**Hand-over after the visit to the provincial plant protection service**

The service sprays smallholders' rice and vegetables against pest outbreaks. Crews walk in with knapsack sprayers, which is slow and exposes them to the chemical. It will tender for a battery-powered spraying quadcopter, about 200 a year, open to any bidder who meets the sheet.

What they need:

- Carry 10 litres of spray (10 kg). Total thrust at least 1.5 times take-off weight, for gusts.
- Ready to fly with the tank empty: 18 kg at most, so one person can lift it.
- Their field chargers take 12-cell lithium packs, 44.4 V. Loaded hover is rated at 3,300 W. One charge must spray out a full tank and leave two minutes.
- 15 to 20 litres per hectare at 4 m/s, over a 4 m swath from 2 m above the crop.
- It must take the flat-fan tips they stock, to ISO 8169: 15 mm flange, 12.3 mm body, 10 mm across the flats. Spray pressure is about 3 bar, never above 3.5.
- Crews travel by pick-up. Packed by hand without tools, propellers on, it must fit a bay 1,200 x 1,200 mm and 600 mm high.
- Pilots sometimes abort and land with a full tank on a bund: allow for twice the weight on two legs, with some sideways drift.
- Rain, drift and a daily hose-down, up to 40 °C.
- The battery must be isolated by hand with all covers on.
- District workshops have hand tools only. They must be able to change propellers, legs, pump and tank without opening the electrics.

Lowest compliant price wins. The last award was near 9,000 dollars each with one battery, so we should aim below that. Processes and suppliers are open.

# The design

## What the sheet means in newtons and watts

I allow 15 kg dry with battery, so 25 kg at take-off, or 245 N. Hover needs 61 N a rotor. I size each rotor and its arm for 105 N: 4 x 105 / 245 = 1.7 times the weight.

A landing at twice the weight on two legs puts 245 N on each. For drift I add half of that sideways, 123 N.

At 4 m/s and 4 m swath the drone covers 0.096 ha a minute. Four size 01 tips give 1.6 L/min at 3 bar, or 16.7 L/ha. The tank lasts 6.3 minutes.

## Rotor size against 3,300 W, folding against the pick-up

| Choice | Taken | Rejected, and why |
|---|---|---|
| Propeller | 686 mm (27 inch) | 610 mm: ideal hover power rises as 1/diameter, so 3.3 kW becomes 3.7 kW |
| Arms | Folding | Fixed: with motors on a 1,000 mm square and the blades at 45 degrees it needs 1,485 mm, and no turning of drone or blades brings that under 1,200 |
| Fold direction | Sideways | Down: the arm axis is 325 mm up and the motors sit 340 and 395 mm from their pins, so the pods would hit the ground |
| Battery | Above the frame | On the tank: the tank would hang over 60 mm lower, and its wall would carry 4.3 kg more |
| Nozzles | Under the motors | A boom: one more thing to fold |
| Centre plates | 7075 aluminium, 3 mm | Carbon laminate: about two fifths lighter, but dearer, and the estimated mass does not need it |

Neighbouring blade tips clear each other by 1,000 - 686 = 314 mm. The tank hangs under the centre, so the trim hardly changes as it empties.

All four arms swing the same way round through 115 degrees, so one hinge serves every corner.

## A fold that carries 41 N m and locks by hand

A rear rotor at full lift bends its joint with 105 N x 0.395 m = 41 N m. A 5 mm pin only guides the fold. A collar on an M40 x 1.5 thread slides over the joint, pulls a cone on the outer half and closes two flat faces. It fits with 0.045 mm radial clearance, so it also carries bending as a sleeve. Its weakest section, at the thread relief, sees about 11 MPa. Eight turns free it. A sprung plunger then holds the folded arm.

The arm is a 30 x 27 mm carbon tube. At the socket's mouth the stress is 105 N x 323 mm / 912 mm³ = 37 MPa. Two screws through holes drilled in line set the motor upright.

Inboard, two plates 40 mm apart sandwich each hinge root. The moment at the inner screws, 52 N m over 43 mm between plate centres, gives 1,210 N in each 45 mm horn. Less two screw holes, that is 11 MPa.

## Direct drive, cooled through the pod

| | Needed | Available |
|---|---|---|
| Rotor in hover | 1.8 N m at 3,750 rpm (estimate) | 2 N m rated |
| Rotor at full thrust | 2.9 N m at 4,800 rpm (estimate) | 3.3 N m peak |
| Thrust bearing | 105 N | 6801, held under a lip of the motor base: 225 N, a quarter of its static rating of about 0.9 kN |
| Pump | 1.6 L/min at 3 bar | 5 L/min open flow, 3.5 bar; flow at 3.2 bar to be had from its maker |

At 125 rpm/V, 4,800 rpm takes 38 V and leaves 6 V of the nominal pack voltage for losses. No gearbox is needed. The controller sits on two cast pads of the pod, and air drawn through the base leaves by slots in the pod's floor.

The propeller is glass-filled nylon, chosen on price over carbon. Its roots are 11 mm deep to keep fatigue stress down, and fluted from below so that they do not sink in the mould.

## Liquid below, electrics between the plates

The tank is one hollow moulding with its neck and sump. It hangs on eight inserts in welded bosses, so its wall stays closed. Pump and manifold hang on brackets in front of it. A relief valve opens at 3.2 bar and returns the surplus to the sump.

Each arm's tube holds a power pair, a signal lead and a 6 mm hose. They pass the fold pin through a 16 mm bore. A coil gives 47 mm of slack for the 40 mm that folding draws. No hose has a joint between the plates.

Loaded hover draws 3,300 / 44.4 = 74 A, and pump and avionics add 2 A. The pack is 16 Ah with a 125 A slow fuse. A chafed arm lead could burn before that one opens, so each arm has its own 50 A fuse on the power board, rated above the arm's 38 A peak lest it blow in flight. An anti-spark loop key in the rear panel breaks the plus lead. The canopy is open at the back, so the key is always in reach.

## Made 200 times a year

| Pieces | Material | Process | What it asks of the shape |
|---|---|---|---|
| Plates, legs | 7075 | Laser | Flat parts, 3 and 8 mm |
| Panel, tray, pump brackets | 5052 | Laser; tray and brackets bent | One thickness in each part |
| Hinge roots, collars, motor bases, bells | 6061 | Turned, some milled | Coaxial fits, cut in one chucking where the shape allows |
| Arm sockets | 7075 | Turned, milled | As above |
| Clamps, clamp rings, leg brackets | 6061 | Milled | Cut from one or two sides, then drilled across |
| Posts | 6061 | Sawn, drilled | Square bar |
| Motor pods, 800 | A356 | Gravity die cast | Draft; one shape for all corners |
| Propellers, 400 of each hand | PA6-GF30 | Injection moulded | Flutes, drafted |
| Tank | HDPE | Rotationally moulded | Rounded, 2.5 mm wall |
| Tank fittings | HDPE, PP | Turned | HDPE where welded |
| Nozzle stems and caps | Acetal | Turned, milled | Round blanks |
| Canopy | ASA | Vacuum formed | 3 degree draft |
| Board cover | PA12 | Printed | No tool |
| Feet | EPDM | Moulded | Pocket for the leg |

Stators with their magnet rings, controllers, tubes, bearings, pump, valves, battery and avionics are bought.

## Assembly, then service from above

Each arm is built complete with its loom, nozzle and motor. Brackets, power board and arms go on the lower plate, then legs, upper plate and rear panel. The lugs are bolted and the board covered through a hatch in the deck. Tank, pump, manifold, battery, canopy and propellers follow.

For service, the tank's screws are reached through holes in the deck once canopy, battery and tray are off. The pump bracket needs two screws from above, and the pump's leads part at a sealed plug on its motor: with the plug on the board alone, the board's cover would have to come off. Each leg comes off with two M5 bolts, and each propeller with four M3 screws.

## Check against the sheet

| Target | Verdict |
|---|---|
| 10 litres | Estimated 11 brim-full; to be tested by filling |
| Thrust 1.5 times weight | 1.7 by calculation; thrust to be tested |
| 18 kg dry | Not shown yet. I estimate 15 kg, but leads and hoses may bring take-off to 26.4 kg: 16.4 kg dry, and 1.6 times thrust. The larger propellers and motors, deeper hubs and catches must fit in the 1.6 kg left |
| 12-cell pack, 44.4 V | Met: 12S battery, 50.4 V full; drives and pump stand 61 V |
| 3,300 W hover | Shaft power 4 x 707 = 2,830 W leaves 14% for losses at 25 kg, but only about 7% at 26.4 kg. Motor and controller lose over 10%, so that is a miss: the propeller must grow, within the folding room. Torque rises with its diameter, and 26.4 kg already takes 1.8 x 26.4 / 25 = 1.9 of the 2 N m rated, so the motor must grow too; to be tested |
| Tank plus two minutes | Met: 0.8 x 710 Wh gives 10.1 minutes at 3,300 W plus 89 W for pump and avionics, against 8.3, which would allow 4,100 W |
| 15 to 20 L/ha | 16.7 with 3 bar at the tips; to be tested, as the anti-drip valves may take 0.5 bar of the 3.2, which leaves 15.8 |
| 4 m swath | To be tested |
| ISO 8169 tips | Met: the cap has 15.25 mm for the flange, 12.8 for the body and 10.2 across the flats |
| 3.5 bar limit | Relief opens at 3.2 bar, but passes the pump's 5 L/min only at 3.5. The return hose's back pressure must be worked out, and a larger valve fitted if it lifts that; to be tested at full flow |
| Packed size | Met with 686 mm propellers: about 1,000 x 1,070 x 510 mm, blades turned nearly along the arms; to be checked again with the larger ones |
| No tools to pack | Met |
| Loaded landing | Legs reach about 230 MPa, well below the yield of 7075-T6, about 500 MPa; brackets need a drop test |
| Rain, hose-down, 40 °C | To be tested |
| Isolation with covers on | Met |
| Workshop repairs | Met for propellers, legs, pump and tank: the pump unplugs at its motor, so the board's cover stays on |
| Price | Not costed, so 9,000 dollars with one battery isn't shown; to be costed before we bid. Aluminium plates, nylon propellers and one pod casting serve it |

Weak spots that remain:

- The propeller hub has little margin at its screw holes at full thrust. First mouldings need a wet spin and fatigue test. Before the mould is cut, the hub must be made deeper, by an amount worked out for wet nylon in fatigue.
- Hand torque may not keep the fold's faces shut at full lift. This needs a load test. Holding them shut takes a pull of at least 41 N m / 19 mm = 2.2 kN, so the pull of a hand-tight collar must be worked out first, and the collar given a hand lever if it falls short. The collar also needs a hand-released catch against unscrewing, or an arm could fold in flight. Its form has yet to be worked out: it must hold at whatever angle hand torque leaves the collar.
- A rough estimate puts arm vibration near the 62 Hz hover speed. The first airframe needs a vibration run. Propellers and bells are balanced to 5 g mm each before assembly, which leaves up to 1.3 N from each at 80 Hz; that run must show whether the arms need it finer. Other tubes would not cure it: the rotors run from 62 x √(15/25) = 48 Hz with the tank empty to 80 Hz at full thrust, and two blades also shake the arm at twice that.
- The compass sits close to the battery and must be calibrated under load.

The model that follows has neither the deeper hub nor the collar's catch yet, nor the larger propeller and motor. I won't release it without them all: the first two guard against a crash, the others are needed to meet the sheet.

design.py (build123d, millimetres) builds the pieces and their assembly, and ends with product, the parts list, where each made piece names the folder of its shop programs. Its other words: bodies: what moves as one, the first standing still; joins: how the copies of a body hold; joints: a tree, each at 0 in the pose drawn; stops: copies that meet at the end of a range; followers: pushed along until they touch; springs: their two ends; cables: drawn only; order: each copy with the way it comes from, and how far; show: about six seconds of the product at work; yearly: how many are made in a year; spec: the ratings, loads, sizes and flows of such a product; drives: what moves each axis; tools: tool points with their payload; balances: it walks, flies, swims or balances. Part 1 of 4:

FILE: design.py
"""Four-rotor crop-spraying drone, 10 litre class. The front is +y."""

import functools
import math
from bisect import bisect
from itertools import accumulate

from build123d import *


# ---------------------------------------------------------------- layout
MOTOR_XY, ARM_Z, ARM_ANGLE = 500, 325, 40
FRONT_REACH, REAR_REACH = 340, 395  # fold pin to rotor axis
FOLD = 115
# name, side in x, side in y, reach, sense of the rotor from above, angle of the propeller
ARMS = [("front right", 1, 1, FRONT_REACH, 1, 88), ("front left", -1, 1, FRONT_REACH, -1, 59),
        ("rear left", -1, -1, REAR_REACH, 1, 81), ("rear right", 1, -1, REAR_REACH, -1, 60)]
COS, SIN = math.cos(math.radians(ARM_ANGLE)), math.sin(math.radians(ARM_ANGLE))
PITCH = {3: 0.5, 4: 0.7, 5: 0.8}
CLEAR = {3: 3.4, 4: 4.5, 5: 5.5}
SINK_M3 = 6.8
SHALLOW_M3, HUB_TAPPED, ROOT_TAPPED, SHAFT_TAPPED = (7, 8.5), (9, 11), (10.5, 12.5), (10, 13)  # blind holes: tapped, drilled

# ---------------------------------------------------------------- centre frame
PLATE_T, PLATE_GAP = 3, 40
FLOOR_Z, DECK_Z = ARM_Z - PLATE_GAP / 2, ARM_Z + PLATE_GAP / 2 + PLATE_T  # top faces of the two plates
BELLY_Z = FLOOR_Z - PLATE_T
PLATE_HALF, PLATE_REAR, LOWER_FRONT, UPPER_FRONT = 117, -182, 200, 186
HORN_HALF, HORN_TIP, WAIST_R = 22.5, 66, 70
HATCH = (130, 114, 8)  # with the tray off, cover and power board lift out through it
WINDOWS = [((0, 92), (104, 52, 14)), ((0, -128), (60, 30, 12))]  # they lighten both plates and drain the lower one
POST, POST_STUD_Z, POST_SCREW_Z, RECEPTACLE = 12, 25, 14, (8, 10, 3)  # the last: across, long, its front wall
SIDE_POSTS = [(x * 112, y * 92) for x in (1, -1) for y in (1, -1)]
PANEL, PANEL_T, LAMP, LAMP_Z = (150, 39), 1.5, 18, 20
KEY_X = -35.5  # the isolator's loop key, beside the lamp
REAR_POSTS = [(x * 64, PLATE_REAR + PANEL_T + POST / 2) for x in (1, -1)]
SPACER_H = 6  # under board and tray
BOARD, BOARD_T, BOARD_CORNER = (100, 90), 2, 5
BOARD_Z = FLOOR_Z + SPACER_H
BOARD_HOLES = [(x * 44, y * 39) for x in (1, -1) for y in (1, -1)]
ARM_SOCKETS = [(sx * 42, sy * 20) for _, sx, sy, *_ in ARMS]
ARM_FUSES, FUSE = [(sx * 25, sy * 20) for _, sx, sy, *_ in ARMS], (12, 7, 5)  # one behind each arm's socket
SIGNAL_SOCKETS = [(sx * 28, sy * 38) for _, sx, sy, *_ in ARMS]
AUX_SOCKETS = [(x * 44, 0) for x in (1, -1)]  # pump, power module
BUS_SOCKET, TERMINALS = (-16, 0), [(-9, -28), (9, -28)]  # plus, minus
TERMINAL, TERMINAL_PINS, LUG_T, LUG_L = (13, 13, 7), (4, 3, 1.5), 1.5, 24  # pins: in a row, apart, hole
TERMINAL_SCREW, TERMINAL_WASHER, TERMINAL_SPRING = (5, 10), (12, 5.3, 1), (11, 1.2, 1.4)  # its captive washers: a plain one, and a conical one to DIN 6796 (across, thick, high as tightened)
COVER, COVER_T, COVER_CORNER, COVER_GAP, PILLAR_H = (125, 109), 1.5, 6, 0.5, 30
COVER_Z = BOARD_Z + BOARD_T + PILLAR_H  # under its roof
XT60, XT30, JST, BUS = (15.6, 8.2, 16), (10.2, 5.2, 12), (8, 4.6, 7), (14, 4.6, 7)  # wide, high, long
PLUG_GRIP = 0.04
XT30_PINS, XT60_PINS = (8, 5, 1.9), (7, 7.2, 2.7)  # behind the socket's middle, apart, hole
TRAY, TRAY_T, TRAY_LIP, TRAY_Y = (186, 202), 1.5, 13, 14
TRAY_Z = DECK_Z + SPACER_H
TRAY_HOLES = [(x * 86, y * 80) for x in (1, -1) for y in (1, -1)]
BATTERY, BATTERY_PAD, STRAP, STRAP_YS = (150, 195, 70), (10, 170, 2), (20, 1.5), (-45, 45)
STRAPPED = TRAY_T + BATTERY_PAD[2] + BATTERY[2]
MAIN_SOCKET_AT, MAIN_WINDOW, MAIN_SCREW_X, MAIN_FLANGE = (0, -108), (27, 14), 18, 4  # QS8 panel socket
DECK_GROMMETS, GROMMET_HOLE, DRIVER_HOLE = [(-66, -98), (62, 136)], 16, 11  # a driver reaches each tank screw through the deck
POLE, LEAD_D = 6.5, 6.4  # the 8 AWG pair
DECK_CLIPS = [(x * 101, y * 50) for x in (1, -1) for y in (1, -1)]

# ---------------------------------------------------------------- arm: x runs outward from the fold pin
TUBE_D, TUBE_BORE, TUBE_SEAT = 30, 27, 30.1
BLOCK_W, BLOCK_FRONT, BLOCK_BACK, BLOCK_ROUND, BLOCK_STEP = 42, -27, -107, 52, -62
BLOCK_RECESS, RECESS_R = (-46, 28, 22, 2.5), 5.5  # middle, length, height, depth
ROOT_XS, ROOT_Y, ROOT_SEAT_X = (-72, -100), 16.5, -57
INNER_TUBE, CLAMP_X = 130, -178
CLAMP_W, CLAMP_T, CLAMP_Y, CLAMP_GAP = 48, 10, 19.5, 1
PIN_Y, PIN_D, PIN_L = -11, 5, 24
KNUCKLE_D, KNUCKLE_R, KNUCKLE_FILLET, KNUCKLE_CLEAR, TONGUE, FORK, FORK_FLOOR = 38, 5.5, 3.2, 10, 8, 8.2, -9
CAM_R, CAM_CORNER = 7, 2.5  # the tongue's eye is a cam, with a flat at KNUCKLE_R that the plunger finds when the arm is folded
PLUNGER_Y, PLUNGER_D, PLUNGER_L, PLUNGER_BORE, DETENT_SPRING_L = -8.5, 8, 12, 8.15, 20  # 345 N on the cam, 240 N on its flat: 4 N at the pod
DETENT_FLOOR = -CAM_R - PLUNGER_L - DETENT_SPRING_L
KNUCKLE_FAR = KNUCKLE_D / 2 + 4
KNUCKLE_RELIEF = (KNUCKLE_FAR + PIN_Y) * math.tan(math.radians(FOLD / 2))
WAY_Y, WAY_D, WAY_BUSH = 5.5, 16, 20  # cable way through the hinge
COIL_X, COIL_R, COIL_PITCH, COIL_TURNS = 37, 6, 54, 4.25  # the loom lies coiled in the outer tube: 47 of slack (a turn more at the rear) for the 40 at most that folding draws
LOOM = {"plus": (4.2, 3.3, 2.2), "minus": (4.2, -3.3, 2.2), "signal": (2.5, 0, 5.9), "hose": (6, 0, -4)}  # across, then y and z in the bundle
BUSH_FLANGE, BUSH_L = 2, 8  # a rubber bush grips the loom at each end of the arm
LOCK_THREAD, LOCK_PITCH, LOCK_THREAD_X = 40, 1.5, (-14.5, -24)  # on the root
LOCK_SHOULDER, LOCK_RING_X = (11, 13), 16  # the socket's cone that the collar pulls home, and the collar's O-ring
SOCKET_D, SOCKET_END, SOCKET_SEAT_X, SOCKET_SLIT = 34, 72, 22, (2.5, 16)
COLLAR_D, COLLAR_X = 46, (-26, 19)
RING_D, RING_BORE, RING_W, LUG_W, LUG_Z, PINCH_Z = 39, SOCKET_D + 0.05, 10, 14, -27.5, -23

# half sections of turned pieces: (radius, place along the axis), with a third number for an arc to that point
ROOT_OUT = [(18.5, KNUCKLE_R), (KNUCKLE_D / 2, 5), (KNUCKLE_D / 2, LOCK_THREAD_X[0]), (LOCK_THREAD / 2, LOCK_THREAD_X[0] - 1), (LOCK_THREAD / 2, BLOCK_FRONT),
            (BLOCK_ROUND / 2 - 1, BLOCK_FRONT), (BLOCK_ROUND / 2, BLOCK_FRONT - 1), (BLOCK_ROUND / 2, BLOCK_STEP + 3.5), (29.5, BLOCK_STEP), (29.5, BLOCK_BACK)]
ROOT_RELIEF = (18.9, BLOCK_FRONT, LOCK_THREAD_X[1])  # behind the thread: floor radius, from, to
ROOT_IN = [(15.6, BLOCK_BACK), (TUBE_SEAT / 2, BLOCK_BACK + 0.55), (TUBE_SEAT / 2, ROOT_SEAT_X), (14, ROOT_SEAT_X), (14, DETENT_FLOOR - 3), (0, DETENT_FLOOR - 3)]
SOCKET_OUT = [(16.5, SOCKET_END), (SOCKET_D / 2, SOCKET_END - 0.5), (SOCKET_D / 2, LOCK_SHOULDER[1]), (KNUCKLE_D / 2, LOCK_SHOULDER[0]), (KNUCKLE_D / 2, -CAM_R)]
SOCKET_IN = [(15.6, SOCKET_END), (TUBE_SEAT / 2, SOCKET_END - 0.55), (TUBE_SEAT / 2, SOCKET_SEAT_X), (0, SOCKET_SEAT_X)]
COLLAR_OUT = [(22, COLLAR_X[0]), (COLLAR_D / 2, COLLAR_X[0] + 1), (COLLAR_D / 2, 14), (20.5, COLLAR_X[1])]
COLLAR_IN = [(20.4, COLLAR_X[0]), (LOCK_THREAD / 2, COLLAR_X[0] + 0.4), (LOCK_THREAD / 2, -13), (19.045, -13), (19.045, LOCK_SHOULDER[0] - 0.045), (17.1, LOCK_SHOULDER[1] - 0.1), (17.1, COLLAR_X[1])]
COLLAR_GROOVES = [(20.3, -13, -9.85), (18.3, LOCK_RING_X - 1, LOCK_RING_X + 1)]  # thread relief, O-ring: floor radius, from, to

# ---------------------------------------------------------------- pod, motor and nozzle: z from the arm's axis
POD_R, POD_TOP, POD_BOTTOM, POD_FLOOR, POD_SEAT_R, POD_SEAT_Z = 36.5, 24, -48, -40, 33.5, 10.5
POD_OUT = [(POD_R, POD_TOP), (POD_R, 0), (15, POD_BOTTOM, 64.5)]
POD_IN = [(32.45, POD_TOP), (31.85, 0), (16, POD_FLOOR, 62)]
SLEEVE_D, SLEEVE_END, POD_TUBE_X, POD_BAND, POD_BAND_D, POD_WAY = 36, -74, -37, 12, 37.5, 25
POD_CHIN, POD_CHIN_W = [(10, -28), (10, -46.5), (23, -46.5), (28, -28)], 10  # a rib outboard of the nozzle, in x and z
DRAIN_X, DRAIN_D = 12.5, 3
POD_PAD_Y, POD_PAD_DRAFT = 25.5, 1.5  # two cast pads carry the controller's heat into the pod's wall, in the rotor's wash
POD_VENTS, POD_VENT_R, POD_VENT_W, POD_VENT_ARC, POD_VENT_TOP = 4, 21, 6, 30, -24  # air from bell and base leaves here
CLOCK_X, CLOCK_HOLE = -52, 3.05  # a screw in the pod and one in the socket enter two holes in line in the tube, and set the motor upright
TUBE_END = POD_TUBE_X - BUSH_FLANGE
POD_SLIT = (1.6, 28, -68, -36)  # width, saw radius, the saw's centre in x and z
POD_SCREW_Z, POD_SCREW_ANGLES = 19.3, (45, 135, 225, 315)
MOTOR_R, BASE_BOTTOM, BASE_TOP, STATOR_Z, BELL_TOP = 34, 15, 26.5, 30.5, 71
STATOR_R, STATOR_H, STATOR_BORE, SLOTS, MAGNETS = 30, 18, 28, 24, 28
LOWER_BEARING_Z, UPPER_BEARING_Z, SHAFT_D = 25, 46, 12  # the 6801 above locates the rotor; the 6901 below floats on a wave washer
SEAT_FIT, WAVE_GAP, FLOAT_GAP = 0.01, 0.8, 0.5  # on diameter: M7 above, G6 below; room under and over the floating ring
CLIP_TOP = LOWER_BEARING_Z - WAVE_GAP
LOWER_SEAT, UPPER_SEAT, CLIP_GROOVE = (24 + 2 * SEAT_FIT) / 2, (21 - SEAT_FIT) / 2, (12.6, CLIP_TOP - 1.3, CLIP_TOP)  # the groove's floor, from, to
BASE_OUT = [(13.4, 52.5), (13.97, 52), (13.97, STATOR_Z), (16, STATOR_Z), (16, BASE_TOP), (MOTOR_R - 0.5, BASE_TOP), (MOTOR_R, BASE_TOP - 0.5),
            (MOTOR_R, POD_TOP), (33.46, POD_TOP), (33.46, 15.5), (33, BASE_BOTTOM)]
BASE_IN = [(25.5, BASE_BOTTOM), (25.5, 21.5), (12.3, 21.5), (LOWER_SEAT, 21.8), (LOWER_SEAT, LOWER_BEARING_Z + 6 + FLOAT_GAP),
           (10.8, LOWER_BEARING_Z + 6 + FLOAT_GAP), (10.8, 44.5), (UPPER_SEAT, 45), (UPPER_SEAT, UPPER_BEARING_Z + 5), (9.3, UPPER_BEARING_Z + 5), (9.3, 52.5)]
ESC_SCREW_Y, ESC_PLATE_T, ESC_H, ESC_X = 29, 2, 11, (-10, 22)
AIR_HOLES, AIR_HOLE_R, AIR_HOLE, BELL_GAP = 10, 20.5, 8, 3  # through the base, and under the magnet ring; one hole carries the phase leads too
PHASE_D, PHASE_ANGLE, PHASE_SOCKETS = 2.8, 4 * 360 / AIR_HOLES, [(6, y) for y in (18, 12, 6)]  # the leads, their hole in the base, their sockets under the controller
PHASE_LOOP_Z = -19  # they hang in a loop, so that the motor lies plugged in beside the pod while the controller is screwed down
BELL_OUT = [(15.5, BELL_TOP), (16, BELL_TOP - 0.5), (16, 63), (19, 61), (32.5, 57), (MOTOR_R, 55.5), (MOTOR_R, 53), (32.47, 53), (32.47, 50.4), (32.1, 50)]
BELL_IN = [(30.5, 50), (30.5, 54), (22, 56), (6.4, 56), (SHAFT_D / 2, 56.4), (SHAFT_D / 2, BELL_TOP)]
VENTS, VENT_R, VENT_W, VENT_ARC, GRUB_Z, GRUB_ANGLE = 6, 25, 8, 26, 66.5, 45
SHAFT_OUT = [(3.5, 79), (3.98, 78.5), (3.98, 70.5), (5.6, 70.5), (6.015, 69.7), (6.015, 68.2), (5, 68.2), (5, 64.8), (6.015, 64.8), (6.015, 56),
             (7.4, 56), (7.4, UPPER_BEARING_Z + 5), (SHAFT_D / 2, UPPER_BEARING_Z + 5), (SHAFT_D / 2, LOWER_BEARING_Z + 0.8), (5.6, LOWER_BEARING_Z + 0.3)]
SLEEVE_OUT = [(7.1, UPPER_BEARING_Z), (7.4, UPPER_BEARING_Z - 0.3), (7.4, LOWER_BEARING_Z + 6)]  # between the inner rings
SLEEVE_IN = [(6.4, UPPER_BEARING_Z), (6.1, UPPER_BEARING_Z - 0.3), (6.1, LOWER_BEARING_Z + 6)]
WASHER_OUT = [(7.4, LOWER_BEARING_Z), (7.7, LOWER_BEARING_Z - 0.3), (7.7, LOWER_BEARING_Z - 2.5)]
HUB_D, HUB_H, HUB_PILOT, HUB_PCD, HUB_CROWN, HUB_BLEND = 34, 12, 8, 21, 1, 6
HUB_ANGLES = range(0, 360, 90)  # a screw stands behind each root, between its two middle ribs
HUB_SLEEVE, HUB_SLEEVE_GRIP = 5, 0.03  # steel sleeves take the clamp of the hub screws
HUB_CAP_OUT = [(14, 3), (15, 2), (15, 0)]
BLADE = [(6, 15, -15, 11, 0, 1), (24, 15.5, -16.5, 10.5, 3, 0.9), (46, 16, -22, 7.6, 15, 0.2), (70, 18, -30, 5.4, 19, 0), (95, 20, -33, 4.6, 19, 0), (125, 21, -31, 4.3, 16, 0),
         (165, 22, -26, 4, 13, 0), (220, 22, -19, 3.4, 9.5, 0), (275, 19, -13, 2.8, 7.5, 0), (320, 14.5, -9, 2.2, 6.5, 0), (334, 11, -7.5, 1.9, 6.2, 0), (343, 2, -7, 1.6, 6, 0)]
BLADE_EDGE, BLADE_CAMBER, BLADE_SECTIONS = 0.9, 0.035, 32
BLADE_CONE = 1  # degrees that the blades rise from the hub, so that their pull offsets the bending from lift
# share of the chord, and share of the thickness in the aerofoil and in the root's oval
AEROFOIL = [(0, 0, 0), (0.03, 0.45, 0.5), (0.1, 0.78, 0.82), (0.3, 1, 1), (0.55, 0.82, 1), (0.8, 0.42, 0.93), (0.93, 0.15, 0.6), (1, 0, 0)]
# flutes core root and hub from below, and leave six ribs along the blade: inner end in x and y, degrees that the floor falls until it runs out
CORING = [(5, 11, -0.5), (5, 5.8, 1), (15, 0, 2.5), (5, -5.8, 4.5), (5, -11, 8.5)]
CORING_W, CORING_L, CORING_SKIN, CORING_DRAFT, CORING_R = 2.6, 80, 3.5, 1, 0.8
STEM_SPIGOT, STEM_BARB, STEM_END, STEM_SCREW_Z = 14, 4.8, -82, -44  # the spigot is pushed into the pod, and a grub screw holds it
DIMPLE, DIMPLE_DEEP, DIMPLE_ANGLE = 3.1, 2, 90 - ARM_ANGLE  # for that screw, one for each diagonal pair of arms: each fan then stands across the line of flight
TIP_D, TIP_FLANGE, TIP_BODY, TIP_FLATS, TIP_L = 15, 2.3, 12.3, 10, 10  # flat-fan tip to ISO 8169
VALVE_FLANGE, SEAL_GAP = 1.3, 1.7  # an O-ring of 2 mm cord lies on each side of the valve's flange
TIP_SEAT = STEM_END - 2 * SEAL_GAP - VALVE_FLANGE - TIP_FLANGE
# the cap is pushed up and turned a quarter onto two round lugs, which drop into pockets
BAYONET_AT, BAYONET_R, BAYONET_PLAY, BAYONET_Z, BAYONET_H, BAYONET_CATCH = 5.3, 4.85, 0.15, -77.5, 2.5, 0.3
STEM_TOP = [(1.7, -27), (STEM_BARB / 2, -30), (2, -31.2), (STEM_BARB / 2, -32), (STEM_BARB / 2, -37), (STEM_SPIGOT / 2 - 0.8, -37), (STEM_SPIGOT / 2 - 0.03, -37.8), (STEM_SPIGOT / 2 - 0.03, POD_BOTTOM), (9, POD_BOTTOM)]
STEM_FOOT = [(TIP_D / 2 - 0.3, STEM_END), (TIP_D / 2, STEM_END + 0.3), (TIP_D / 2, -73), (9, -73)]
VALVE_BORE = 8.2
STEM_BORES = [(VALVE_BORE, -58), (5.5, -42), (2, STEM_TOP[0][1])]  # drilled from below: diameter, up to
CAP_OUT = [(8, -92), (23, -80.5), (23, -78), (11.5, -74.5)]
CAP_BORE = TIP_D + 0.25

# ---------------------------------------------------------------- legs
LEG_STATION = REAR_REACH - sum(ROOT_XS) / 2  # from the rotor axis, along the arm
SPLAY, LEG_T, LEG_TOP_W, LEG_FOOT_W, SOLE = 13, 8, 30, 16, 4
LEG_HEAD_X, LEG_HEAD_H, LEG_NECKS = (-14, 24), 16, (24, 40)  # the head that lies in the fork, and how far down it joins the inner and the outer edge
BRACKET, BRACKET_T, CHEEK_T, CHEEK_H, CHEEK_GAP = (48, 44), 4, 5, 20, LEG_T + 0.1
BRACKET_HOLES = [(x * (ROOT_XS[0] - ROOT_XS[1]) / 2, y * ROOT_Y) for x in (1, -1) for y in (1, -1)]
LEG_BOLTS, LEG_BOLT_HOLE = [(-8, -13), (18, -13)], 5.1  # from the middle of the bracket's top
LEG_L = (BELLY_Z - BRACKET_T - SOLE) / math.cos(math.radians(SPLAY))
LEG_HOLES, LEG_HOLE_FIRST, LEG_WEB = [14, 14, 13, 13, 12, 11, 10, 9, 8, 7, 6], 24, 5
FOOT, FOOT_H, FOOT_GRIP = (21, 13), 38, 0.4

# ---------------------------------------------------------------- canopy
CANOPY_T, CANOPY_FOOT, CANOPY_RIM, CANOPY_REAR, DRAFT = 2, 305, 321, -196, math.tan(math.radians(3))
# y, half width, top, fullness, then height and depth of the flute in each flank
DOME = [(-230, 78, 318, 2.4, 312, 0), (-215, 87, 344, 2.6, 330, 0), (-196, 92, 367, 2.7, 350, 0), (-160, 97, 403, 2.9, 376, 3), (-110, 103, 443, 3.2, 394, 5), (-55, 108, 466, 3.4, 408, 5),
        (0, 113, 477, 3.5, 417, 5), (50, 116, 480, 3.5, 423, 5), (100, 120, 474, 3.5, 424, 0), (145, 120, 455, 3.4, 415, 0), (180, 112, 424, 3.2, 395, 0), (203, 98, 387, 2.9, 365, 0),
        (216, 80, 348, 2.6, 335, 0), (222, 60, 314, 2.3, 310, 0)]
FLANK_FLUTE, ARCH_POINTS = 18, 32
# a cheek runs from the rear ear to the front ear: way along it, half width outside, half width inside, top, fullness
CHEEK = [(0, 27, 27, 335, 3.5), (14, 30, 30, 356, 4.5), (30, 31, 31, 363, 4.5), (85, 35, 38, 380, 3.8), (150, 38, 48, 391, 3.4), (260, 38, 48, 400, 3.4), (350, 38, 48, 405, 3.5),
         (410, 36, 42, 392, 3.6), (470, 33, 34, 371, 4.2), (520, 31, 31, 361, 4.8), (534, 30, 30, 355, 4.5), (548, 27, 27, 335, 3.5)]
CHEEK_X0, CHEEK_BEND, CHEEK_ENDS, EAR_ENDS = 88, 110, (446, 376), (477, 406)  # the last two from the rear and front rotor axes
STEP_Y, STEP_Z, STEP_SLOPE = -100, 445, 32  # the low step across the dome's back
SKIRT_X, SKIRT_HOLE, CANOPY_HOLE = 124.5, 8, 4  # the skirt's outside at its studs
STUD_D, STUD_PIN, STUD_HEAD, STUD_CATCH = 4, (1.6, 6.4), (11, 2.5), 0.3  # quarter-turn stud: its cross pin, its head, and how deep the pin drops in
CROWN_AT, CROWN_TILT = (0, 2, 477.2), 6
CROWN, CROWN_T, CROWN_PAD, CROWN_SCREW_Y, SADDLE, SADDLE_H, WIRE_Z = (36, 15), 2, 1.5, 12, (10, 11, 3), 6.5, 3.8
CROWN_HOLES = [(0, CROWN_SCREW_Y), (0, -CROWN_SCREW_Y)]
WIRE_D, WIRE_HOLE, WIRE_R, WIRE_CORNER, WIRE_TURN, WIRE_GAP = 1.6, 1.8, 13, 3, 30, 1

# ---------------------------------------------------------------- tank and plumbing
TANK_T, TANK_R, TANK_TOP, TANK_PARTING = 2.5, 16, 298, 264
# z, half width, half length, each inside the rounding
TUB = [(TANK_TOP - TANK_R, 105, 170), (TANK_PARTING, 106, 171), (215, 105, 170), (183, 42, 126)]
SUMP = [(278, 108, 111), (TANK_PARTING, 109, 112), (187, 105, 84), (156, 32, 50)]  # the belly stands proud of each side wall, and stiffens it
KEEL_Z = SUMP[-1][0] - TANK_R
NECK_X, NECK_Y, NECK_D, NECK_TOP, NECK_BLEND = 38, -283, 54, 374, 5
NECK_WAY, NECK_BEND = [(-165, TANK_PARTING), (-225, TANK_PARTING), (NECK_Y, 345), (NECK_Y, NECK_TOP)], 60
TANK_INSERTS = [(x * a, y * b) for a, b in ((84, 36), (42, 157)) for x in (1, -1) for y in (1, -1)]
DISH_D, DISH_Z, DISH_ROUND, TANK_SCREW_HOLE = 30, TANK_TOP - 5, 6, 7.5  # each boss is welded in a dish, with room for the moulding's scatter; the plate's holes leave room for warmth
INSERT_D, INSERT_L, INSERT_FLANGE = 10, 8.5, (15, 1.5)  # its end is wider than the plate's hole, so the screw clamps metal on metal
BOSS_H = BELLY_Z - DISH_Z
BOSS_OUT = [(8.5, BOSS_H), (9, BOSS_H - 0.5), (9, 6), (12, 3), (12, 0)]
BOSS_RECESS, BOSS_BORE, BOSS_SHOULDER = INSERT_FLANGE[0] + 0.25, INSERT_D - 0.1, BOSS_H - INSERT_L + INSERT_FLANGE[1]
BOSS_IN = [(BOSS_RECESS / 2, 0), (BOSS_RECESS / 2, BOSS_SHOULDER), (BOSS_BORE / 2, BOSS_SHOULDER), (BOSS_BORE / 2, BOSS_H)]
FILLER_HOLE, OUTLET_HOLE = 50, 36
FILLER_THREAD, FILLER_PITCH, OUTLET_THREAD, OUTLET_PITCH = 55, 5, 42, 2  # the filler has the size and pitch of a DIN 51 canister neck
FILLER_OUT = [(25, 29), (FILLER_THREAD / 2, 26.5), (FILLER_THREAD / 2, 13), (24.3, 13), (24.3, 5), (27, 5), (27, 0), (24.9, 0), (24.9, -2.5), (24.4, -3)]
FILLER_IN = [(22, 29), (21.5, 28.5), (21.5, 25), (20, 25), (20, -3)]  # the basket stands on the step
LID_OUT = [(30, 34), (32, 32, 2), (32, 3.5), (31.5, 3)]
LID_IN = [(28.4, 3), (27.8, 3.6), (27.8, 15), (FILLER_THREAD / 2, 15.3), (FILLER_THREAD / 2, 23), (27.8, 23), (27.8, 30.6), (2, 30.6), (2, 34)]
FLUTES, FLUTE_D, FLUTE_R, FLUTE_END = 18, 14, 38.3, 9
OUTLET_OUT = [(19.7, -18), (OUTLET_THREAD / 2, -16.7), (OUTLET_THREAD / 2, -7), (19.5, -7), (19.5, -3), (23, -3), (23, 0), (17.9, 0), (17.9, 2), (17.4, 2.5)]
OUTLET_IN = [(15.5, -18), (15, -17.5), (15, 2.5)]
BOWL_TOP, BOWL_SHOULDER, BOWL_R = -19.6, -22.6, 18  # a union nut draws the bowl onto its gasket, so the ports stay where they are pointed
BOWL_OUT = [(BOWL_R - 2, -45), (BOWL_R, -43, -2), (BOWL_R, BOWL_SHOULDER), (19.8, BOWL_SHOULDER), (19.8, BOWL_TOP)]
BOWL_IN = [(14, BOWL_TOP), (10, BOWL_TOP - 4), (10, -41), (0, -41)]
UNION_OUT = [(24, -25.5), (25, -24.5), (25, -4.5), (24.5, -4)]
UNION_IN = [(21.6, -4), (OUTLET_THREAD / 2, -4.6), (OUTLET_THREAD / 2, -16.6), (21.3, -16.6), (21.3, BOWL_SHOULDER), (BOWL_R + 0.15, BOWL_SHOULDER), (BOWL_R + 0.15, -25.5)]
PORT_THREAD, PORT_PITCH, PORT_DEPTH, PORT_DRILLED, PORT_Z, PORT_ANGLE = 10, 1, 9, 15, -34.5, 45
OUTLET_SPOT, MANIFOLD_SPOT = (17, 2.2), (15, 0.5)  # flat seats for the fittings' O-rings: across, deep
SUCTION_D, DELIVERY_D, BRANCH_D = 12, 8, LOOM["hose"][0]  # hoses, outside; their bores are 8, 5.5 and 4
TAIL_D, TAIL_L, STRAINER_BARB, STRAINER_L, PUMP_OUTLET, PUMP_BARB_END, METER_BARB, METER_L, RELIEF_L = 9, 21, 10.5, 54, 6.5, 38, 6.4, 46, 40
PUMP_AT, PUMP_FOOT, PUMP_HEAD, PUMP_HOLES = (20, 234, 246), 26, 25, [(x, z) for x in (28, 68) for z in (31, -31)]
PUMP_PLUG, PUMP_PLUG_AT = (16, 10, 12), (56, 2, 19)  # for supply and command; it sits 5 deep in the motor's housing
# pump and manifold each hang on a bracket before the tank, below the electrics, and come off by two screws from above
HANGER_X, HANGER_T, HANGER_FLANGE, HANGER_DROP, HANGER_SCREWS, HANGER_SHIFTS, CLINCH_HOLE = (38, 98), 3, 22, 97, [(48, 193), (76, 193)], (0, -124), 5.4
MANIFOLD, MANIFOLD_AT, MANIFOLD_TAPPED = (90, 18, 28), (-65, 217, 224.5), (11, 13)
MANIFOLD_INLET, MANIFOLD_OUTLETS, MANIFOLD_RELIEF = 35, (16, -18, -35, -1), 8  # along x; the outlets in the order of the arms
PMU_AT, CONTROLLER_AT, RECEIVER_AT = (-92, 0), (0, -150), (-72, 140)
GNSS_AT, GNSS_R, GNSS_H = (0, 143), 22, 85  # its antenna stands higher than the battery, as far forward as the canopy allows


# ---------------------------------------------------------------- helpers
def half_section(points, axis=Axis.Z):
    """The closed half section of a round piece, ready to revolve about Z or X."""
    plane = Plane.XZ if axis == Axis.Z else Plane((0, 0, 0), x_dir=(0, 1, 0), z_dir=(0, 0, -1))
    with BuildSketch(plane) as sketch:
        with BuildLine():
            for a, b in zip(points, [*points[1:], points[0][:2]]):
                if len(b) == 3:
                    RadiusArc(a[:2], b[:2], b[2])
                else:
                    Line(a[:2], b)
        make_face()
    return sketch.sketch


def solid_section(points, axis=Axis.Z):
    """The same, for an outside that closes on the axis."""
    return half_section([(0, points[0][1]), *points, (0, points[-1][1])], axis)


def tapped(d, depth, drilled=0, pitch=None):
    """A tapped hole down from z = 0, with its core drilled further."""
    core = (d - (pitch or PITCH[d])) / 2
    rest = [(core, -depth), (core, -drilled), (0, -drilled - 0.6 * core)] if drilled else [(0, -depth)]
    with BuildPart() as hole:
        revolve(half_section([(0, 1), (d / 2, 1), (d / 2, -depth), *rest]), Axis.Z)
    return hole.part


def facing(at, way):
    """A place whose z points the given way."""
    return Plane(at, z_dir=way).location


def polar(r, angle, z=0):
    return (r * math.cos(math.radians(angle)), r * math.sin(math.radians(angle)), z)


def on_arm(s, sy, t=0):
    """A point in plan on a right arm: s in from the rotor axis, t towards the side of the body."""
    return (MOTOR_XY - s * COS + t * SIN, sy * (MOTOR_XY - s * SIN - t * COS))


def both_sides(points):
    return [*points, *[(-x, y) for x, y in points[::-1]]]


UP, DOWN = (Align.CENTER, Align.CENTER, Align.MIN), (Align.CENTER, Align.CENTER, Align.MAX)
FLIP = Rot(180, 0, 0)
PODS = [Pos(sx * MOTOR_XY, sy * MOTOR_XY, ARM_Z) * Rot(0, 0, math.degrees(math.atan2(sy * SIN, sx * COS))) for _, sx, sy, *_ in ARMS]
HINGES = [pod * Pos(-arm[3], 0, 0) for pod, arm in zip(PODS, ARMS)]
ROTORS = [Pos(pod.position) * Rot(0, 0, arm[5]) for pod, arm in zip(PODS, ARMS)]
BRACKETS = [pod * Pos(-LEG_STATION, 0, BELLY_Z - ARM_Z) for pod in PODS]
LEG_IN_BRACKET = Pos(0, 0, -BRACKET_T) * Rot(0, -SPLAY, 0)
ROOT_SCREWS = [hinge * Pos(x, y, 0) for hinge in HINGES for x in ROOT_XS for y in (ROOT_Y, -ROOT_Y)]
CLAMP_BOLTS = [hinge * Pos(CLAMP_X, y, 0) for hinge in HINGES for y in (CLAMP_Y, -CLAMP_Y)]
BRACKET_BOLTS = [bracket * Pos(x, y, 0) for bracket in BRACKETS[:2] for x, y in BRACKET_HOLES]
CLOCK_PLACE, RING_CLOCK_X = facing((CLOCK_X, SLEEVE_D / 2, 0), (0, 1, 0)), SOCKET_END - RING_W / 2
CROWN_PLACE = Pos(CROWN_AT) * Rot(CROWN_TILT, 0, 0)
SKIRT_STUDS = [Plane((math.copysign(SKIRT_X, x), y, FLOOR_Z + POST_STUD_Z), x_dir=(0, 0, 1), z_dir=(x, 0, 0)).location for x, y in SIDE_POSTS]
NOZZLES = [Pos(pod.position) * Rot(0, 0, 180 if sy > 0 else 0) for pod, (_, _, sy, *_) in zip(PODS, ARMS)]
HANGER_BOLTS = [(x + shift, y) for shift in HANGER_SHIFTS for x, y in HANGER_SCREWS]
CROWN_SCREWS = [CROWN_PLACE * Pos(*at) for at in CROWN_HOLES]


def in_plan(places):
    return [(place.position.X, place.position.Y) for place in places]


# ---------------------------------------------------------------- centre frame
def plate_outline(front):
    """A centre plate: a waisted oblong with a horn under each hinge root."""
    to_side = (MOTOR_XY + HORN_HALF * SIN - PLATE_HALF) / COS
    rear = on_arm((MOTOR_XY + HORN_HALF * COS + PLATE_REAR) / SIN, -1, -HORN_HALF)
    nose = on_arm((MOTOR_XY + HORN_HALF * COS - front) / SIN, 1, -HORN_HALF)
    right = [rear, on_arm(REAR_REACH + HORN_TIP, -1, -HORN_HALF), on_arm(REAR_REACH + HORN_TIP, -1, HORN_HALF), on_arm(to_side, -1, HORN_HALF),
             on_arm(to_side, 1, HORN_HALF), on_arm(FRONT_REACH + HORN_TIP, 1, HORN_HALF), on_arm(FRONT_REACH + HORN_TIP, 1, -HORN_HALF), nose]
    radii = [15, 4, 4, WAIST_R, WAIST_R, 4, 4, 15]
    with BuildSketch() as sketch:
        Polygon(*both_sides(right), align=None)
        for corner, r in zip(both_sides(right), radii + radii[::-1]):
            fillet(sketch.vertices().sort_by_distance((*corner, 0))[0], r)
        with Locations(*in_plan(ROOT_SCREWS)):
            Circle(CLEAR[4] / 2, mode=Mode.SUBTRACT)
        with Locations(*in_plan(CLAMP_BOLTS), *SIDE_POSTS, *REAR_POSTS):
            Circle(CLEAR[3] / 2, mode=Mode.SUBTRACT)
    return sketch.sketch


def make_lower_plate():
    with BuildPart() as part:
        extrude(plate_outline(LOWER_FRONT), PLATE_T)
        with Locations(*in_plan(BRACKET_BOLTS), *HANGER_BOLTS):
            Hole(CLEAR[4] / 2)
        with Locations(*BOARD_HOLES):
            Hole(CLEAR[3] / 2)
        with Locations(*TANK_INSERTS):
            Hole(TANK_SCREW_HOLE / 2)
        with BuildSketch():
            for at, size in WINDOWS:
                with Locations(at):
                    RectangleRounded(*size)
        extrude(amount=PLATE_T, mode=Mode.SUBTRACT)
    return part.part


def make_upper_plate():
    with BuildPart() as part:
        extrude(plate_outline(UPPER_FRONT), PLATE_T)
        with BuildSketch():
            RectangleRounded(*HATCH)
            with Locations(WINDOWS[0][0]):
                RectangleRounded(*WINDOWS[0][1])
            with Locations(MAIN_SOCKET_AT):
                RectangleRounded(MAIN_WINDOW[0] + 0.6, MAIN_WINDOW[1] + 0.6, 1)
        extrude(amount=PLATE_T, mode=Mode.SUBTRACT)
        with Locations(*[(x, y + TRAY_Y) for x, y in TRAY_HOLES], *[(x * MAIN_SCREW_X, MAIN_SOCKET_AT[1]) for x in (1, -1)]):
            Hole(CLEAR[3] / 2)
        with Locations(*DECK_GROMMETS):
            Hole(GROMMET_HOLE / 2)
        with Locations(*TANK_INSERTS):
            Hole(DRIVER_HOLE / 2)
    return part.part


def make_post():
    """Spaces the plates; its side holes (+x) take a receptacle for the canopy, or a screw of the rear panel."""
    with BuildPart() as part:
        Box(POST, POST, PLATE_GAP, align=UP)
        with Locations(Pos(0, 0, PLATE_GAP), FLIP):
            add(tapped(3, *SHALLOW_M3), mode=Mode.SUBTRACT)
        with Locations(facing((POST / 2, 0, POST_SCREW_Z), (1, 0, 0))):
            add(tapped(3, POST), mode=Mode.SUBTRACT)
        with Locations(facing((POST / 2, 0, POST_STUD_Z), (1, 0, 0))):
            Hole(RECEPTACLE[0] / 2)
    return part.part


def make_rear_panel():
    with BuildPart() as part:
        with BuildSketch():
            with Locations((0, PLATE_GAP / 2)):
                RectangleRounded(*PANEL, 3)
            with Locations((0, LAMP_Z)):
                RectangleRounded(LAMP + 0.6, LAMP + 0.6, 2, mode=Mode.SUBTRACT)
            with Locations((KEY_X, LAMP_Z)):
                RectangleRounded(MAIN_WINDOW[0] + 0.6, MAIN_WINDOW[1] + 0.6, 1, mode=Mode.SUBTRACT)
            with Locations(*[(x, POST_SCREW_Z) for x, _ in REAR_POSTS], *[(KEY_X + x * MAIN_SCREW_X, LAMP_Z) for x in (1, -1)]):
                Circle(CLEAR[3] / 2, mode=Mode.SUBTRACT)
        extrude(amount=PANEL_T)
    return part.part


def tray_openings():
    """Screw holes, strap slots and cooling slots of the battery tray."""
    with BuildSketch() as sketch:
        with Locations(*TRAY_HOLES):
            Circle(CLEAR[3] / 2)
        with Locations(*[(x * (BATTERY[0] / 2 + 1), y) for x in (1, -1) for y in STRAP_YS]):
            SlotOverall(STRAP[0] + 6, 4, rotation=90)
        for side in (1, -1):
            with Locations(*[(side * 34, y) for y in range(-66, 67, 22)]):
                SlotOverall(58, 9, rotation=side * 25)
    return sketch.sketch


def make_battery_tray():
    half = TRAY[1] / 2
    with BuildPart() as part:
        with BuildSketch(Plane.YZ) as side:
            Polygon(*both_sides([(half, 0), (half, TRAY_LIP), (half - TRAY_T, TRAY_LIP), (half - TRAY_T, TRAY_T)]), align=None)
            fillet(side.vertices().group_by(Axis.Y)[1], TRAY_T)
            fillet(side.vertices().group_by(Axis.Y)[0], 2 * TRAY_T)
        extrude(amount=TRAY[0] / 2, both=True)
        extrude(tray_openings(), TRAY_T, mode=Mode.SUBTRACT)
    return part.part


def make_power_board():
    with BuildPart() as part:
        with BuildSketch():
            RectangleRounded(*BOARD, BOARD_CORNER)
        extrude(amount=BOARD_T)
        with Locations(*BOARD_HOLES):
            Hole(1.6)
        for places, (behind, apart, d) in ((AUX_PLUGS, XT30_PINS), (ARM_PLUGS, XT60_PINS)):
            with Locations(*in_plan(place * Pos(-behind, side * apart / 2) for place in places for side in (1, -1))):
                Hole(d / 2)
        count, apart, d = TERMINAL_PINS
        with Locations(*TERMINALS), GridLocations(apart, apart, count, count):
            Hole(d / 2)
    return part.part


def make_board_cover():
    """A hood that keeps rain, drift and wash water off the board; the leads leave through notches in its skirt, and it drains all round."""
    high, board = COVER_Z - FLOOR_Z - COVER_GAP, BOARD_Z + BOARD_T - COVER_Z
    sides = [(y, 12.5, 7) for _, y in ARM_SOCKETS[1:3]] + [(0, 5.5, 12)]  # place, width, top above the board
    ends = [(x, 3.5, 4.5) for x, _ in SIGNAL_SOCKETS[:2]]
    with BuildPart() as part:
        with BuildSketch(Plane.XY.offset(-high)):
            RectangleRounded(*COVER, COVER_CORNER)
        extrude(amount=high + COVER_T)
        fillet(part.edges().group_by(Axis.Z)[-1], 2 * COVER_T)
        offset(amount=-COVER_T, openings=part.faces().sort_by(Axis.Z)[0])
        for plane, notches, both in ((Plane.YZ, sides, True), (Plane.XZ, ends, True), (Plane.XZ, [(x, 7.5, 12) for x, _ in TERMINALS], False)):
            with BuildSketch(plane):
                for at, wide, top in notches:
                    with Locations((at, board + top)):
                        RectangleRounded(wide, high, 1.5, align=(Align.CENTER, Align.MAX))
            extrude(amount=COVER[0], both=both, mode=Mode.SUBTRACT)
        with Locations(*BOARD_HOLES):
            Hole(CLEAR[3] / 2)
    return part.part


# ---------------------------------------------------------------- arms
def cam_outline():
    """The tongue's eye about its pin, with the flat that faces the root when the arm is folded."""
    with BuildSketch() as sketch:
        Circle(CAM_R)
        with Locations(Rot(0, 0, 180 + FOLD) * Pos(KNUCKLE_R, 0)):
            Rectangle(CAM_R, 2 * CAM_R, align=(Align.MIN, Align.CENTER), mode=Mode.SUBTRACT)
        fillet([v for v in sketch.vertices() if v.Y < -KNUCKLE_R], CAM_CORNER)
    return sketch.sketch


def knuckle_outline(way):
    """The end of a hinge half in plan: butt face, eye round the pin, and the relief that lets it fold. way: 1 for the root, -1 for the socket."""
    far, back = KNUCKLE_FAR, -way * 24
    with BuildSketch() as sketch:
        Polygon(*[(0, far), (back, far), (back, -far), (-way * KNUCKLE_RELIEF, -far), (0, PIN_Y)][::way], align=None)
        with Locations((0, PIN_Y)):
            Circle(KNUCKLE_R) if way > 0 else add(cam_outline())
        for corner in ((0, PIN_Y + CAM_R, 0), Vector(0, PIN_Y) + polar(CAM_R, -90 - way * FOLD / 2)):
            fillet(sketch.vertices().sort_by_distance(corner)[0], KNUCKLE_FILLET)
    return sketch.sketch


def knuckle_waste(way):
    with BuildSketch() as sketch:
        with Locations((-way * 2, 0)):
            Rectangle(32, KNUCKLE_D + 6)
        add(knuckle_outline(way), mode=Mode.SUBTRACT)
    return sketch.sketch


def groove(floor, start, end, mouth=KNUCKLE_D):
    return half_section([(floor, start), (floor, end), (mouth, end), (mouth, start)], Axis.X)

def make_hinge_root():
    middle, long, high, deep = BLOCK_RECESS
    with BuildPart() as part:
        revolve(half_section([(0, KNUCKLE_R), *ROOT_OUT, *ROOT_IN], Axis.X), Axis.X)
        revolve(groove(*ROOT_RELIEF), Axis.X, mode=Mode.SUBTRACT)
        Box(-2 * BLOCK_BACK, BLOCK_W, PLATE_GAP, mode=Mode.INTERSECT)
        extrude(knuckle_waste(1), KNUCKLE_D / 2 + 0.5, both=True, mode=Mode.SUBTRACT)
        with Locations((FORK_FLOOR, WAY_Y, 0)):
            Box(20, 30, FORK, align=(Align.MIN, Align.MAX, Align.CENTER), mode=Mode.SUBTRACT)
        with Locations(facing((ROOT_SEAT_X, WAY_Y, 0), (1, 0, 0))):
            Cylinder(WAY_D / 2, KNUCKLE_R - ROOT_SEAT_X, align=UP, mode=Mode.SUBTRACT)
        with Locations(facing((DETENT_FLOOR, PLUNGER_Y, 0), (1, 0, 0))):
            Cylinder(PLUNGER_BORE / 2, FORK_FLOOR - DETENT_FLOOR, align=UP, mode=Mode.SUBTRACT)
        with Locations((0, PIN_Y, 0)):
            Hole((PIN_D - 0.02) / 2)
        for side in (Location(), FLIP):
            with Locations(Pos(0, PIN_Y, 0) * side * Pos(0, 0, PIN_L / 2 + 0.5)):
                Cylinder(3, 8, align=UP, mode=Mode.SUBTRACT)
            with Locations(*[side * Pos(x, y, PLATE_GAP / 2) for x in ROOT_XS for y in (ROOT_Y, -ROOT_Y)]):
                add(tapped(4, *ROOT_TAPPED), mode=Mode.SUBTRACT)
            with BuildSketch(Plane(side * Plane.XZ.offset(BLOCK_W / 2).location)):
                with Locations((middle, 0)):
                    RectangleRounded(long, high, RECESS_R)
            extrude(amount=-deep, mode=Mode.SUBTRACT)
    return part.part


def make_arm_socket():
    with BuildPart() as part:
        revolve(half_section([*SOCKET_OUT[::-1], *SOCKET_IN, (0, -CAM_R)], Axis.X), Axis.X)
        extrude(knuckle_waste(-1), KNUCKLE_D / 2 + 0.5, both=True, mode=Mode.SUBTRACT)
        for side in (Location(), FLIP):
            with Locations(Pos(0, PIN_Y, 0) * side * Pos(0, 0, TONGUE / 2)):
                Cylinder(KNUCKLE_CLEAR, 20, align=UP, mode=Mode.SUBTRACT)
        with Locations((10, WAY_Y, 0)):
            Cylinder(WAY_D / 2, 30, rotation=(0, 90, 0), mode=Mode.SUBTRACT)
        with Locations((0, PIN_Y, 0)):
            Hole((PIN_D + 0.03) / 2)
        with Locations(facing((RING_CLOCK_X, SOCKET_D / 2, 0), (0, 1, 0))):
            Hole(CLOCK_HOLE / 2, 4)
        with BuildSketch():
            with Locations((SOCKET_END, 0)):
                SlotOverall(2 * SOCKET_SLIT[1], SOCKET_SLIT[0])
        extrude(amount=-SOCKET_D, mode=Mode.SUBTRACT)
    return part.part


def make_lock_collar():
    """A knurled union nut: it slides over the knuckle, screws onto the root and pulls the socket's cone, so that the butt faces close. Its O-ring drags on the socket."""
    with BuildPart() as part:
        revolve(half_section([*COLLAR_OUT[::-1], *COLLAR_IN], Axis.X), Axis.X)
        for sizes in COLLAR_GROOVES:
            revolve(groove(*sizes, mouth=TUBE_D / 2), Axis.X, mode=Mode.SUBTRACT)
    return part.part


def clamp_ring_outline():
    with BuildSketch() as sketch:
        Circle(RING_D / 2)
        Rectangle(LUG_W, -LUG_Z, align=(Align.CENTER, Align.MAX))
        fillet([v for v in sketch.vertices() if LUG_Z + 1 < v.Y < -1], 3.2)
        fillet(sketch.vertices().group_by(Axis.Y)[0], 1)
    return sketch.sketch


def make_clamp_ring():
    """Pinches the socket's slit end onto the tube, carries the inner clocking screw, and keeps the collar captive."""
    with BuildPart() as part:
        extrude(clamp_ring_outline(), RING_W)
        Hole(RING_BORE / 2)
        Box(SOCKET_SLIT[0], RING_D, 2 * RING_W, align=(Align.CENTER, Align.MAX, Align.CENTER), mode=Mode.SUBTRACT)
        with Locations(facing((0, PINCH_Z, RING_W / 2), (1, 0, 0))):
            Cylinder(CLEAR[3] / 2, LUG_W, align=UP, mode=Mode.SUBTRACT)
            add(tapped(3, LUG_W), mode=Mode.SUBTRACT)
        with Locations(facing((RING_D / 2, 0, RING_W / 2), (1, 0, 0))):
            add(tapped(3, 5), mode=Mode.SUBTRACT)
    return part.part


def clamp_outline():
    with BuildSketch() as sketch:
        with Locations((0, CLAMP_GAP / 2)):
            Rectangle(CLAMP_W, (PLATE_GAP - CLAMP_GAP) / 2, align=(Align.CENTER, Align.MIN))
        Circle(TUBE_D / 2, mode=Mode.SUBTRACT)
    return sketch.sketch


CLAMP_HOLES = [(x, PLATE_GAP / 2, 0) for x in (CLAMP_Y, -CLAMP_Y)]


def make_upper_clamp():
    """With the lower clamp, it grips the inner tube between the plates."""
    with BuildPart() as part:
        extrude(clamp_outline(), CLAMP_T / 2, both=True)
        with Locations(*[facing(at, (0, 1, 0)) for at in CLAMP_HOLES]):
            Hole(CLEAR[3] / 2)
    return part.part


def make_lower_clamp():
    with BuildPart() as part:
        extrude(clamp_outline(), CLAMP_T / 2, both=True)
        with Locations(*[facing(at, (0, 1, 0)) for at in CLAMP_HOLES]):
            add(tapped(3, PLATE_GAP / 2), mode=Mode.SUBTRACT)
    return part.part


def make_tube(length, drilled=True):
    with BuildPart() as part:
        with BuildSketch(Plane.YZ):
            Circle(TUBE_D / 2)
            Circle(TUBE_BORE / 2, mode=Mode.SUBTRACT)
        extrude(amount=length)
        if drilled:
            with Locations(*[facing((x, TUBE_D / 2, 0), (0, 1, 0)) for x in (RING_CLOCK_X - SOCKET_SEAT_X, length + CLOCK_X - TUBE_END)]):
                Hole(CLOCK_HOLE / 2, 4)
    return part.part


def make_inner_tube():
    return make_tube(INNER_TUBE, drilled=False)


def make_front_tube():
    return make_tube(FRONT_REACH + TUBE_END - SOCKET_SEAT_X)


def make_rear_tube():
    return make_tube(REAR_REACH + TUBE_END - SOCKET_SEAT_X)


def pod_outside(stock=0):
    """The pod as one lump: bowl, sleeve, band, pinch lug and chin, with stock on the faces that are machined."""
    end = SLEEVE_END - stock
    with BuildPart() as part:
        revolve(solid_section([(POD_R, POD_TOP + stock), *POD_OUT[1:], *([(POD_OUT[-1][0] - stock, POD_BOTTOM - stock)] if stock else [])]), Axis.Z)
        revolve(solid_section([(SLEEVE_D / 2, -20), (SLEEVE_D / 2, SLEEVE_END + POD_BAND + 2), (POD_BAND_D / 2, SLEEVE_END + POD_BAND), (POD_BAND_D / 2, end)], Axis.X), Axis.X)
        fillet([e for e in part.edges() if e.geom_type == GeomType.BSPLINE], 3)
        with BuildSketch(Plane.XZ) as lug:
            with Locations((SLEEVE_END + 1.5, -10)):
                Rectangle(POD_BAND - 2.5, -LUG_Z - 10, align=(Align.MIN, Align.MAX))
            fillet(lug.vertices().group_by(Axis.Y)[0], 3.5)
        extrude(amount=LUG_W / 2, both=True, taper=2)
        with BuildSketch(Plane.XZ) as chin:
            Polygon(*POD_CHIN, align=None)
            fillet(chin.vertices().group_by(Axis.Y)[0], 2.5)
        extrude(amount=POD_CHIN_W / 2, both=True, taper=3)
    return part.part


def pod_inside(stock=0):
    """The room in the bowl as cast, less the two pads for the controller, with stock on their tops and on the rim."""
    with BuildPart() as part:
        revolve(solid_section([(POD_IN[0][0] + stock / 40, POD_TOP + stock), *POD_IN[1:]]), Axis.Z)
        lean = math.tan(math.radians(POD_PAD_DRAFT))
        with BuildSketch(Plane.YZ):
            Polygon(*[(POD_PAD_Y + lean * (z - POD_SEAT_Z), z) for z in (POD_SEAT_Z + stock, POD_BOTTOM)], (POD_R, POD_BOTTOM), (POD_R, POD_SEAT_Z + stock), align=None)
            mirror(about=Plane.YZ)
        extrude(amount=POD_R, both=True, mode=Mode.SUBTRACT)
    return part.part


def arc_slots(count, r, wide, arc, first=0):
    with BuildSketch() as sketch:
        for k in range(count):
            SlotArc(Edge.make_circle(r, start_angle=first + k * 360 / count, end_angle=first + k * 360 / count + arc), wide)
    return sketch.sketch


POD_VENT_STARTS = [45 - POD_VENT_ARC / 2 + k * 360 / POD_VENTS for k in range(POD_VENTS)]


def make_motor_pod():
    slit, saw, saw_x, saw_z = POD_SLIT
    with BuildPart() as part:
        add(pod_outside())
        add(pod_inside(), mode=Mode.SUBTRACT)
        with Locations((0, 0, POD_SEAT_Z)):
            Cylinder(POD_SEAT_R, POD_TOP, align=UP, mode=Mode.SUBTRACT)
        revolve(solid_section([(15.6, SLEEVE_END), (TUBE_SEAT / 2, SLEEVE_END + 0.55), (TUBE_SEAT / 2, POD_TUBE_X), (POD_WAY / 2, POD_TUBE_X), (POD_WAY / 2, -20)], Axis.X), Axis.X, mode=Mode.SUBTRACT)
        Hole(STEM_SPIGOT / 2)
        with Locations(facing((0, POD_R, STEM_SCREW_Z), (0, 1, 0))):
            add(tapped(3, POD_R), mode=Mode.SUBTRACT)
        with Locations(*[(0, y, POD_SEAT_Z) for y in (ESC_SCREW_Y, -ESC_SCREW_Y)]):
            add(tapped(3, *SHALLOW_M3), mode=Mode.SUBTRACT)
        extrude(Pos(0, 0, POD_BOTTOM) * arc_slots(POD_VENTS, POD_VENT_R, POD_VENT_W, POD_VENT_ARC, POD_VENT_STARTS[0]), POD_VENT_TOP - POD_BOTTOM, mode=Mode.SUBTRACT)
        with Locations((DRAIN_X, 0, 0)):
            Hole(DRAIN_D / 2)
        with Locations((saw_x, 0, saw_z)):
            Cylinder(saw, slit, rotation=(90, 0, 0), mode=Mode.SUBTRACT)
        with Locations(facing((SLEEVE_END + POD_BAND / 2, 0, PINCH_Z), (0, 1, 0))):
            Cylinder(CLEAR[3] / 2, LUG_W, align=UP, mode=Mode.SUBTRACT)
            add(tapped(3, LUG_W, 0), mode=Mode.SUBTRACT)
        with Locations(CLOCK_PLACE):
            add(tapped(3, 6), mode=Mode.SUBTRACT)
        with Locations(*[facing(polar(POD_R, a, POD_SCREW_Z), polar(1, a)) for a in POD_SCREW_ANGLES]):
            CounterSinkHole(CLEAR[3] / 2, SINK_M3 / 2, 5, 90)
    return part.part


# ---------------------------------------------------------------- motors and propellers
def make_motor_base():
    with BuildPart() as part:
        revolve(half_section([*BASE_OUT, *BASE_IN]), Axis.Z)
        with Locations((0, 0, CLIP_GROOVE[1])):
            Cylinder(CLIP_GROOVE[0], CLIP_GROOVE[2] - CLIP_GROOVE[1], align=UP, mode=Mode.SUBTRACT)
        with PolarLocations(AIR_HOLE_R, AIR_HOLES):
            Hole(AIR_HOLE / 2)
        with Locations(*[facing(polar(POD_SEAT_R, a, POD_SCREW_Z), polar(1, a)) for a in POD_SCREW_ANGLES]):
            add(tapped(3, 9), mode=Mode.SUBTRACT)
    return part.part


def bell_vents():
    return arc_slots(VENTS, VENT_R, VENT_W, VENT_ARC)


def make_motor_bell():
    with BuildPart() as part:
        revolve(half_section([*BELL_OUT, *BELL_IN]), Axis.Z)
        extrude(bell_vents(), BELL_TOP, mode=Mode.SUBTRACT)
        with Locations((0, 0, BELL_TOP)), PolarLocations(HUB_PCD / 2, len(HUB_ANGLES)):
            add(tapped(3, *HUB_TAPPED), mode=Mode.SUBTRACT)
        with Locations(facing(polar(16, GRUB_ANGLE, GRUB_Z), polar(1, GRUB_ANGLE))):
            add(tapped(3, 12), mode=Mode.SUBTRACT)
    return part.part


def make_motor_shaft():
    with BuildPart() as part:
        revolve(solid_section(SHAFT_OUT), Axis.Z)
        with Locations(Pos(0, 0, SHAFT_OUT[-1][1]) * FLIP):
            add(tapped(4, *SHAFT_TAPPED), mode=Mode.SUBTRACT)
    return part.part


def make_bearing_sleeve():
    with BuildPart() as part:
        revolve(half_section([*SLEEVE_OUT, *SLEEVE_IN[::-1]]), Axis.Z)
    return part.part


def make_thrust_washer():
    """Clamps the inner rings and their sleeve, and carries the rotor's lift into them; it turns with the shaft, and no drive torque passes its screw."""
    with BuildPart() as part:
        revolve(solid_section(WASHER_OUT), Axis.Z)
        with Locations((0, 0, LOWER_BEARING_Z)):
            Hole(CLEAR[4] / 2)
    return part.part


def make_hub_cap():
    with BuildPart() as part:
        revolve(solid_section(HUB_CAP_OUT), Axis.Z)
        with Locations((0, 0, HUB_CAP_OUT[0][1])), PolarLocations(HUB_PCD / 2, len(HUB_ANGLES)):
            CounterSinkHole(CLEAR[3] / 2, SINK_M3 / 2, counter_sink_angle=90)
    return part.part


def blade_point(r, lead, trail, thick, pitch, root, sense, share, foil=0, oval=0, up=0):
    """At a share of the chord: on the mean line, or on the upper or lower face. Sense 1 turns anticlockwise."""
    y, body = lead + (trail - lead) * share, foil + (oval - foil) * root
    camber = BLADE_CAMBER * (lead - trail) * 4 * share * (1 - share) * (1 - root)
    rise = (r - HUB_D / 2) * math.tan(math.radians(BLADE_CONE))
    return Vector(r, sense * y, y * math.tan(math.radians(pitch)) + camber + rise + up * (BLADE_EDGE + (thick - BLADE_EDGE) * body) / 2)


def blade_section(row, sense):
    """A cambered aerofoil with a land at each edge; it fills out to an oval at the root."""
    top, bottom = ([blade_point(*row, sense, *share, up) for share in AEROFOIL] for up in (1, -1))
    steps = [math.sqrt(s) for s, *_ in AEROFOIL]
    return Wire([Edge.make_spline(top, parameters=steps), Edge.make_line(top[-1], bottom[-1]), Edge.make_spline(bottom, parameters=steps), Edge.make_line(bottom[0], top[0])])


def root_flute(x, y, fall):
    """The room of one flute: drafted sides, and a rounded floor that runs out of the blade's underside."""
    with BuildPart() as part:
        with BuildSketch(Plane.XY.offset(-HUB_H)), Locations((x, y)):
            SlotOverall(CORING_L, CORING_W, align=(Align.MIN, Align.CENTER))
        extrude(amount=2 * HUB_H, taper=CORING_DRAFT)
        split(bisect_by=Plane(Pos(x, y, HUB_H / 2 - CORING_SKIN) * Rot(0, fall, 0)), keep=Keep.BOTTOM)
        fillet(part.faces().sort_by(Axis.Z)[-1].edges(), CORING_R)
    return part.part


def root_flutes(sense):
    return [Rot(0, 0, turn) * root_flute(x, sense * y, fall) for x, y, fall in CORING for turn in (0, 180)]
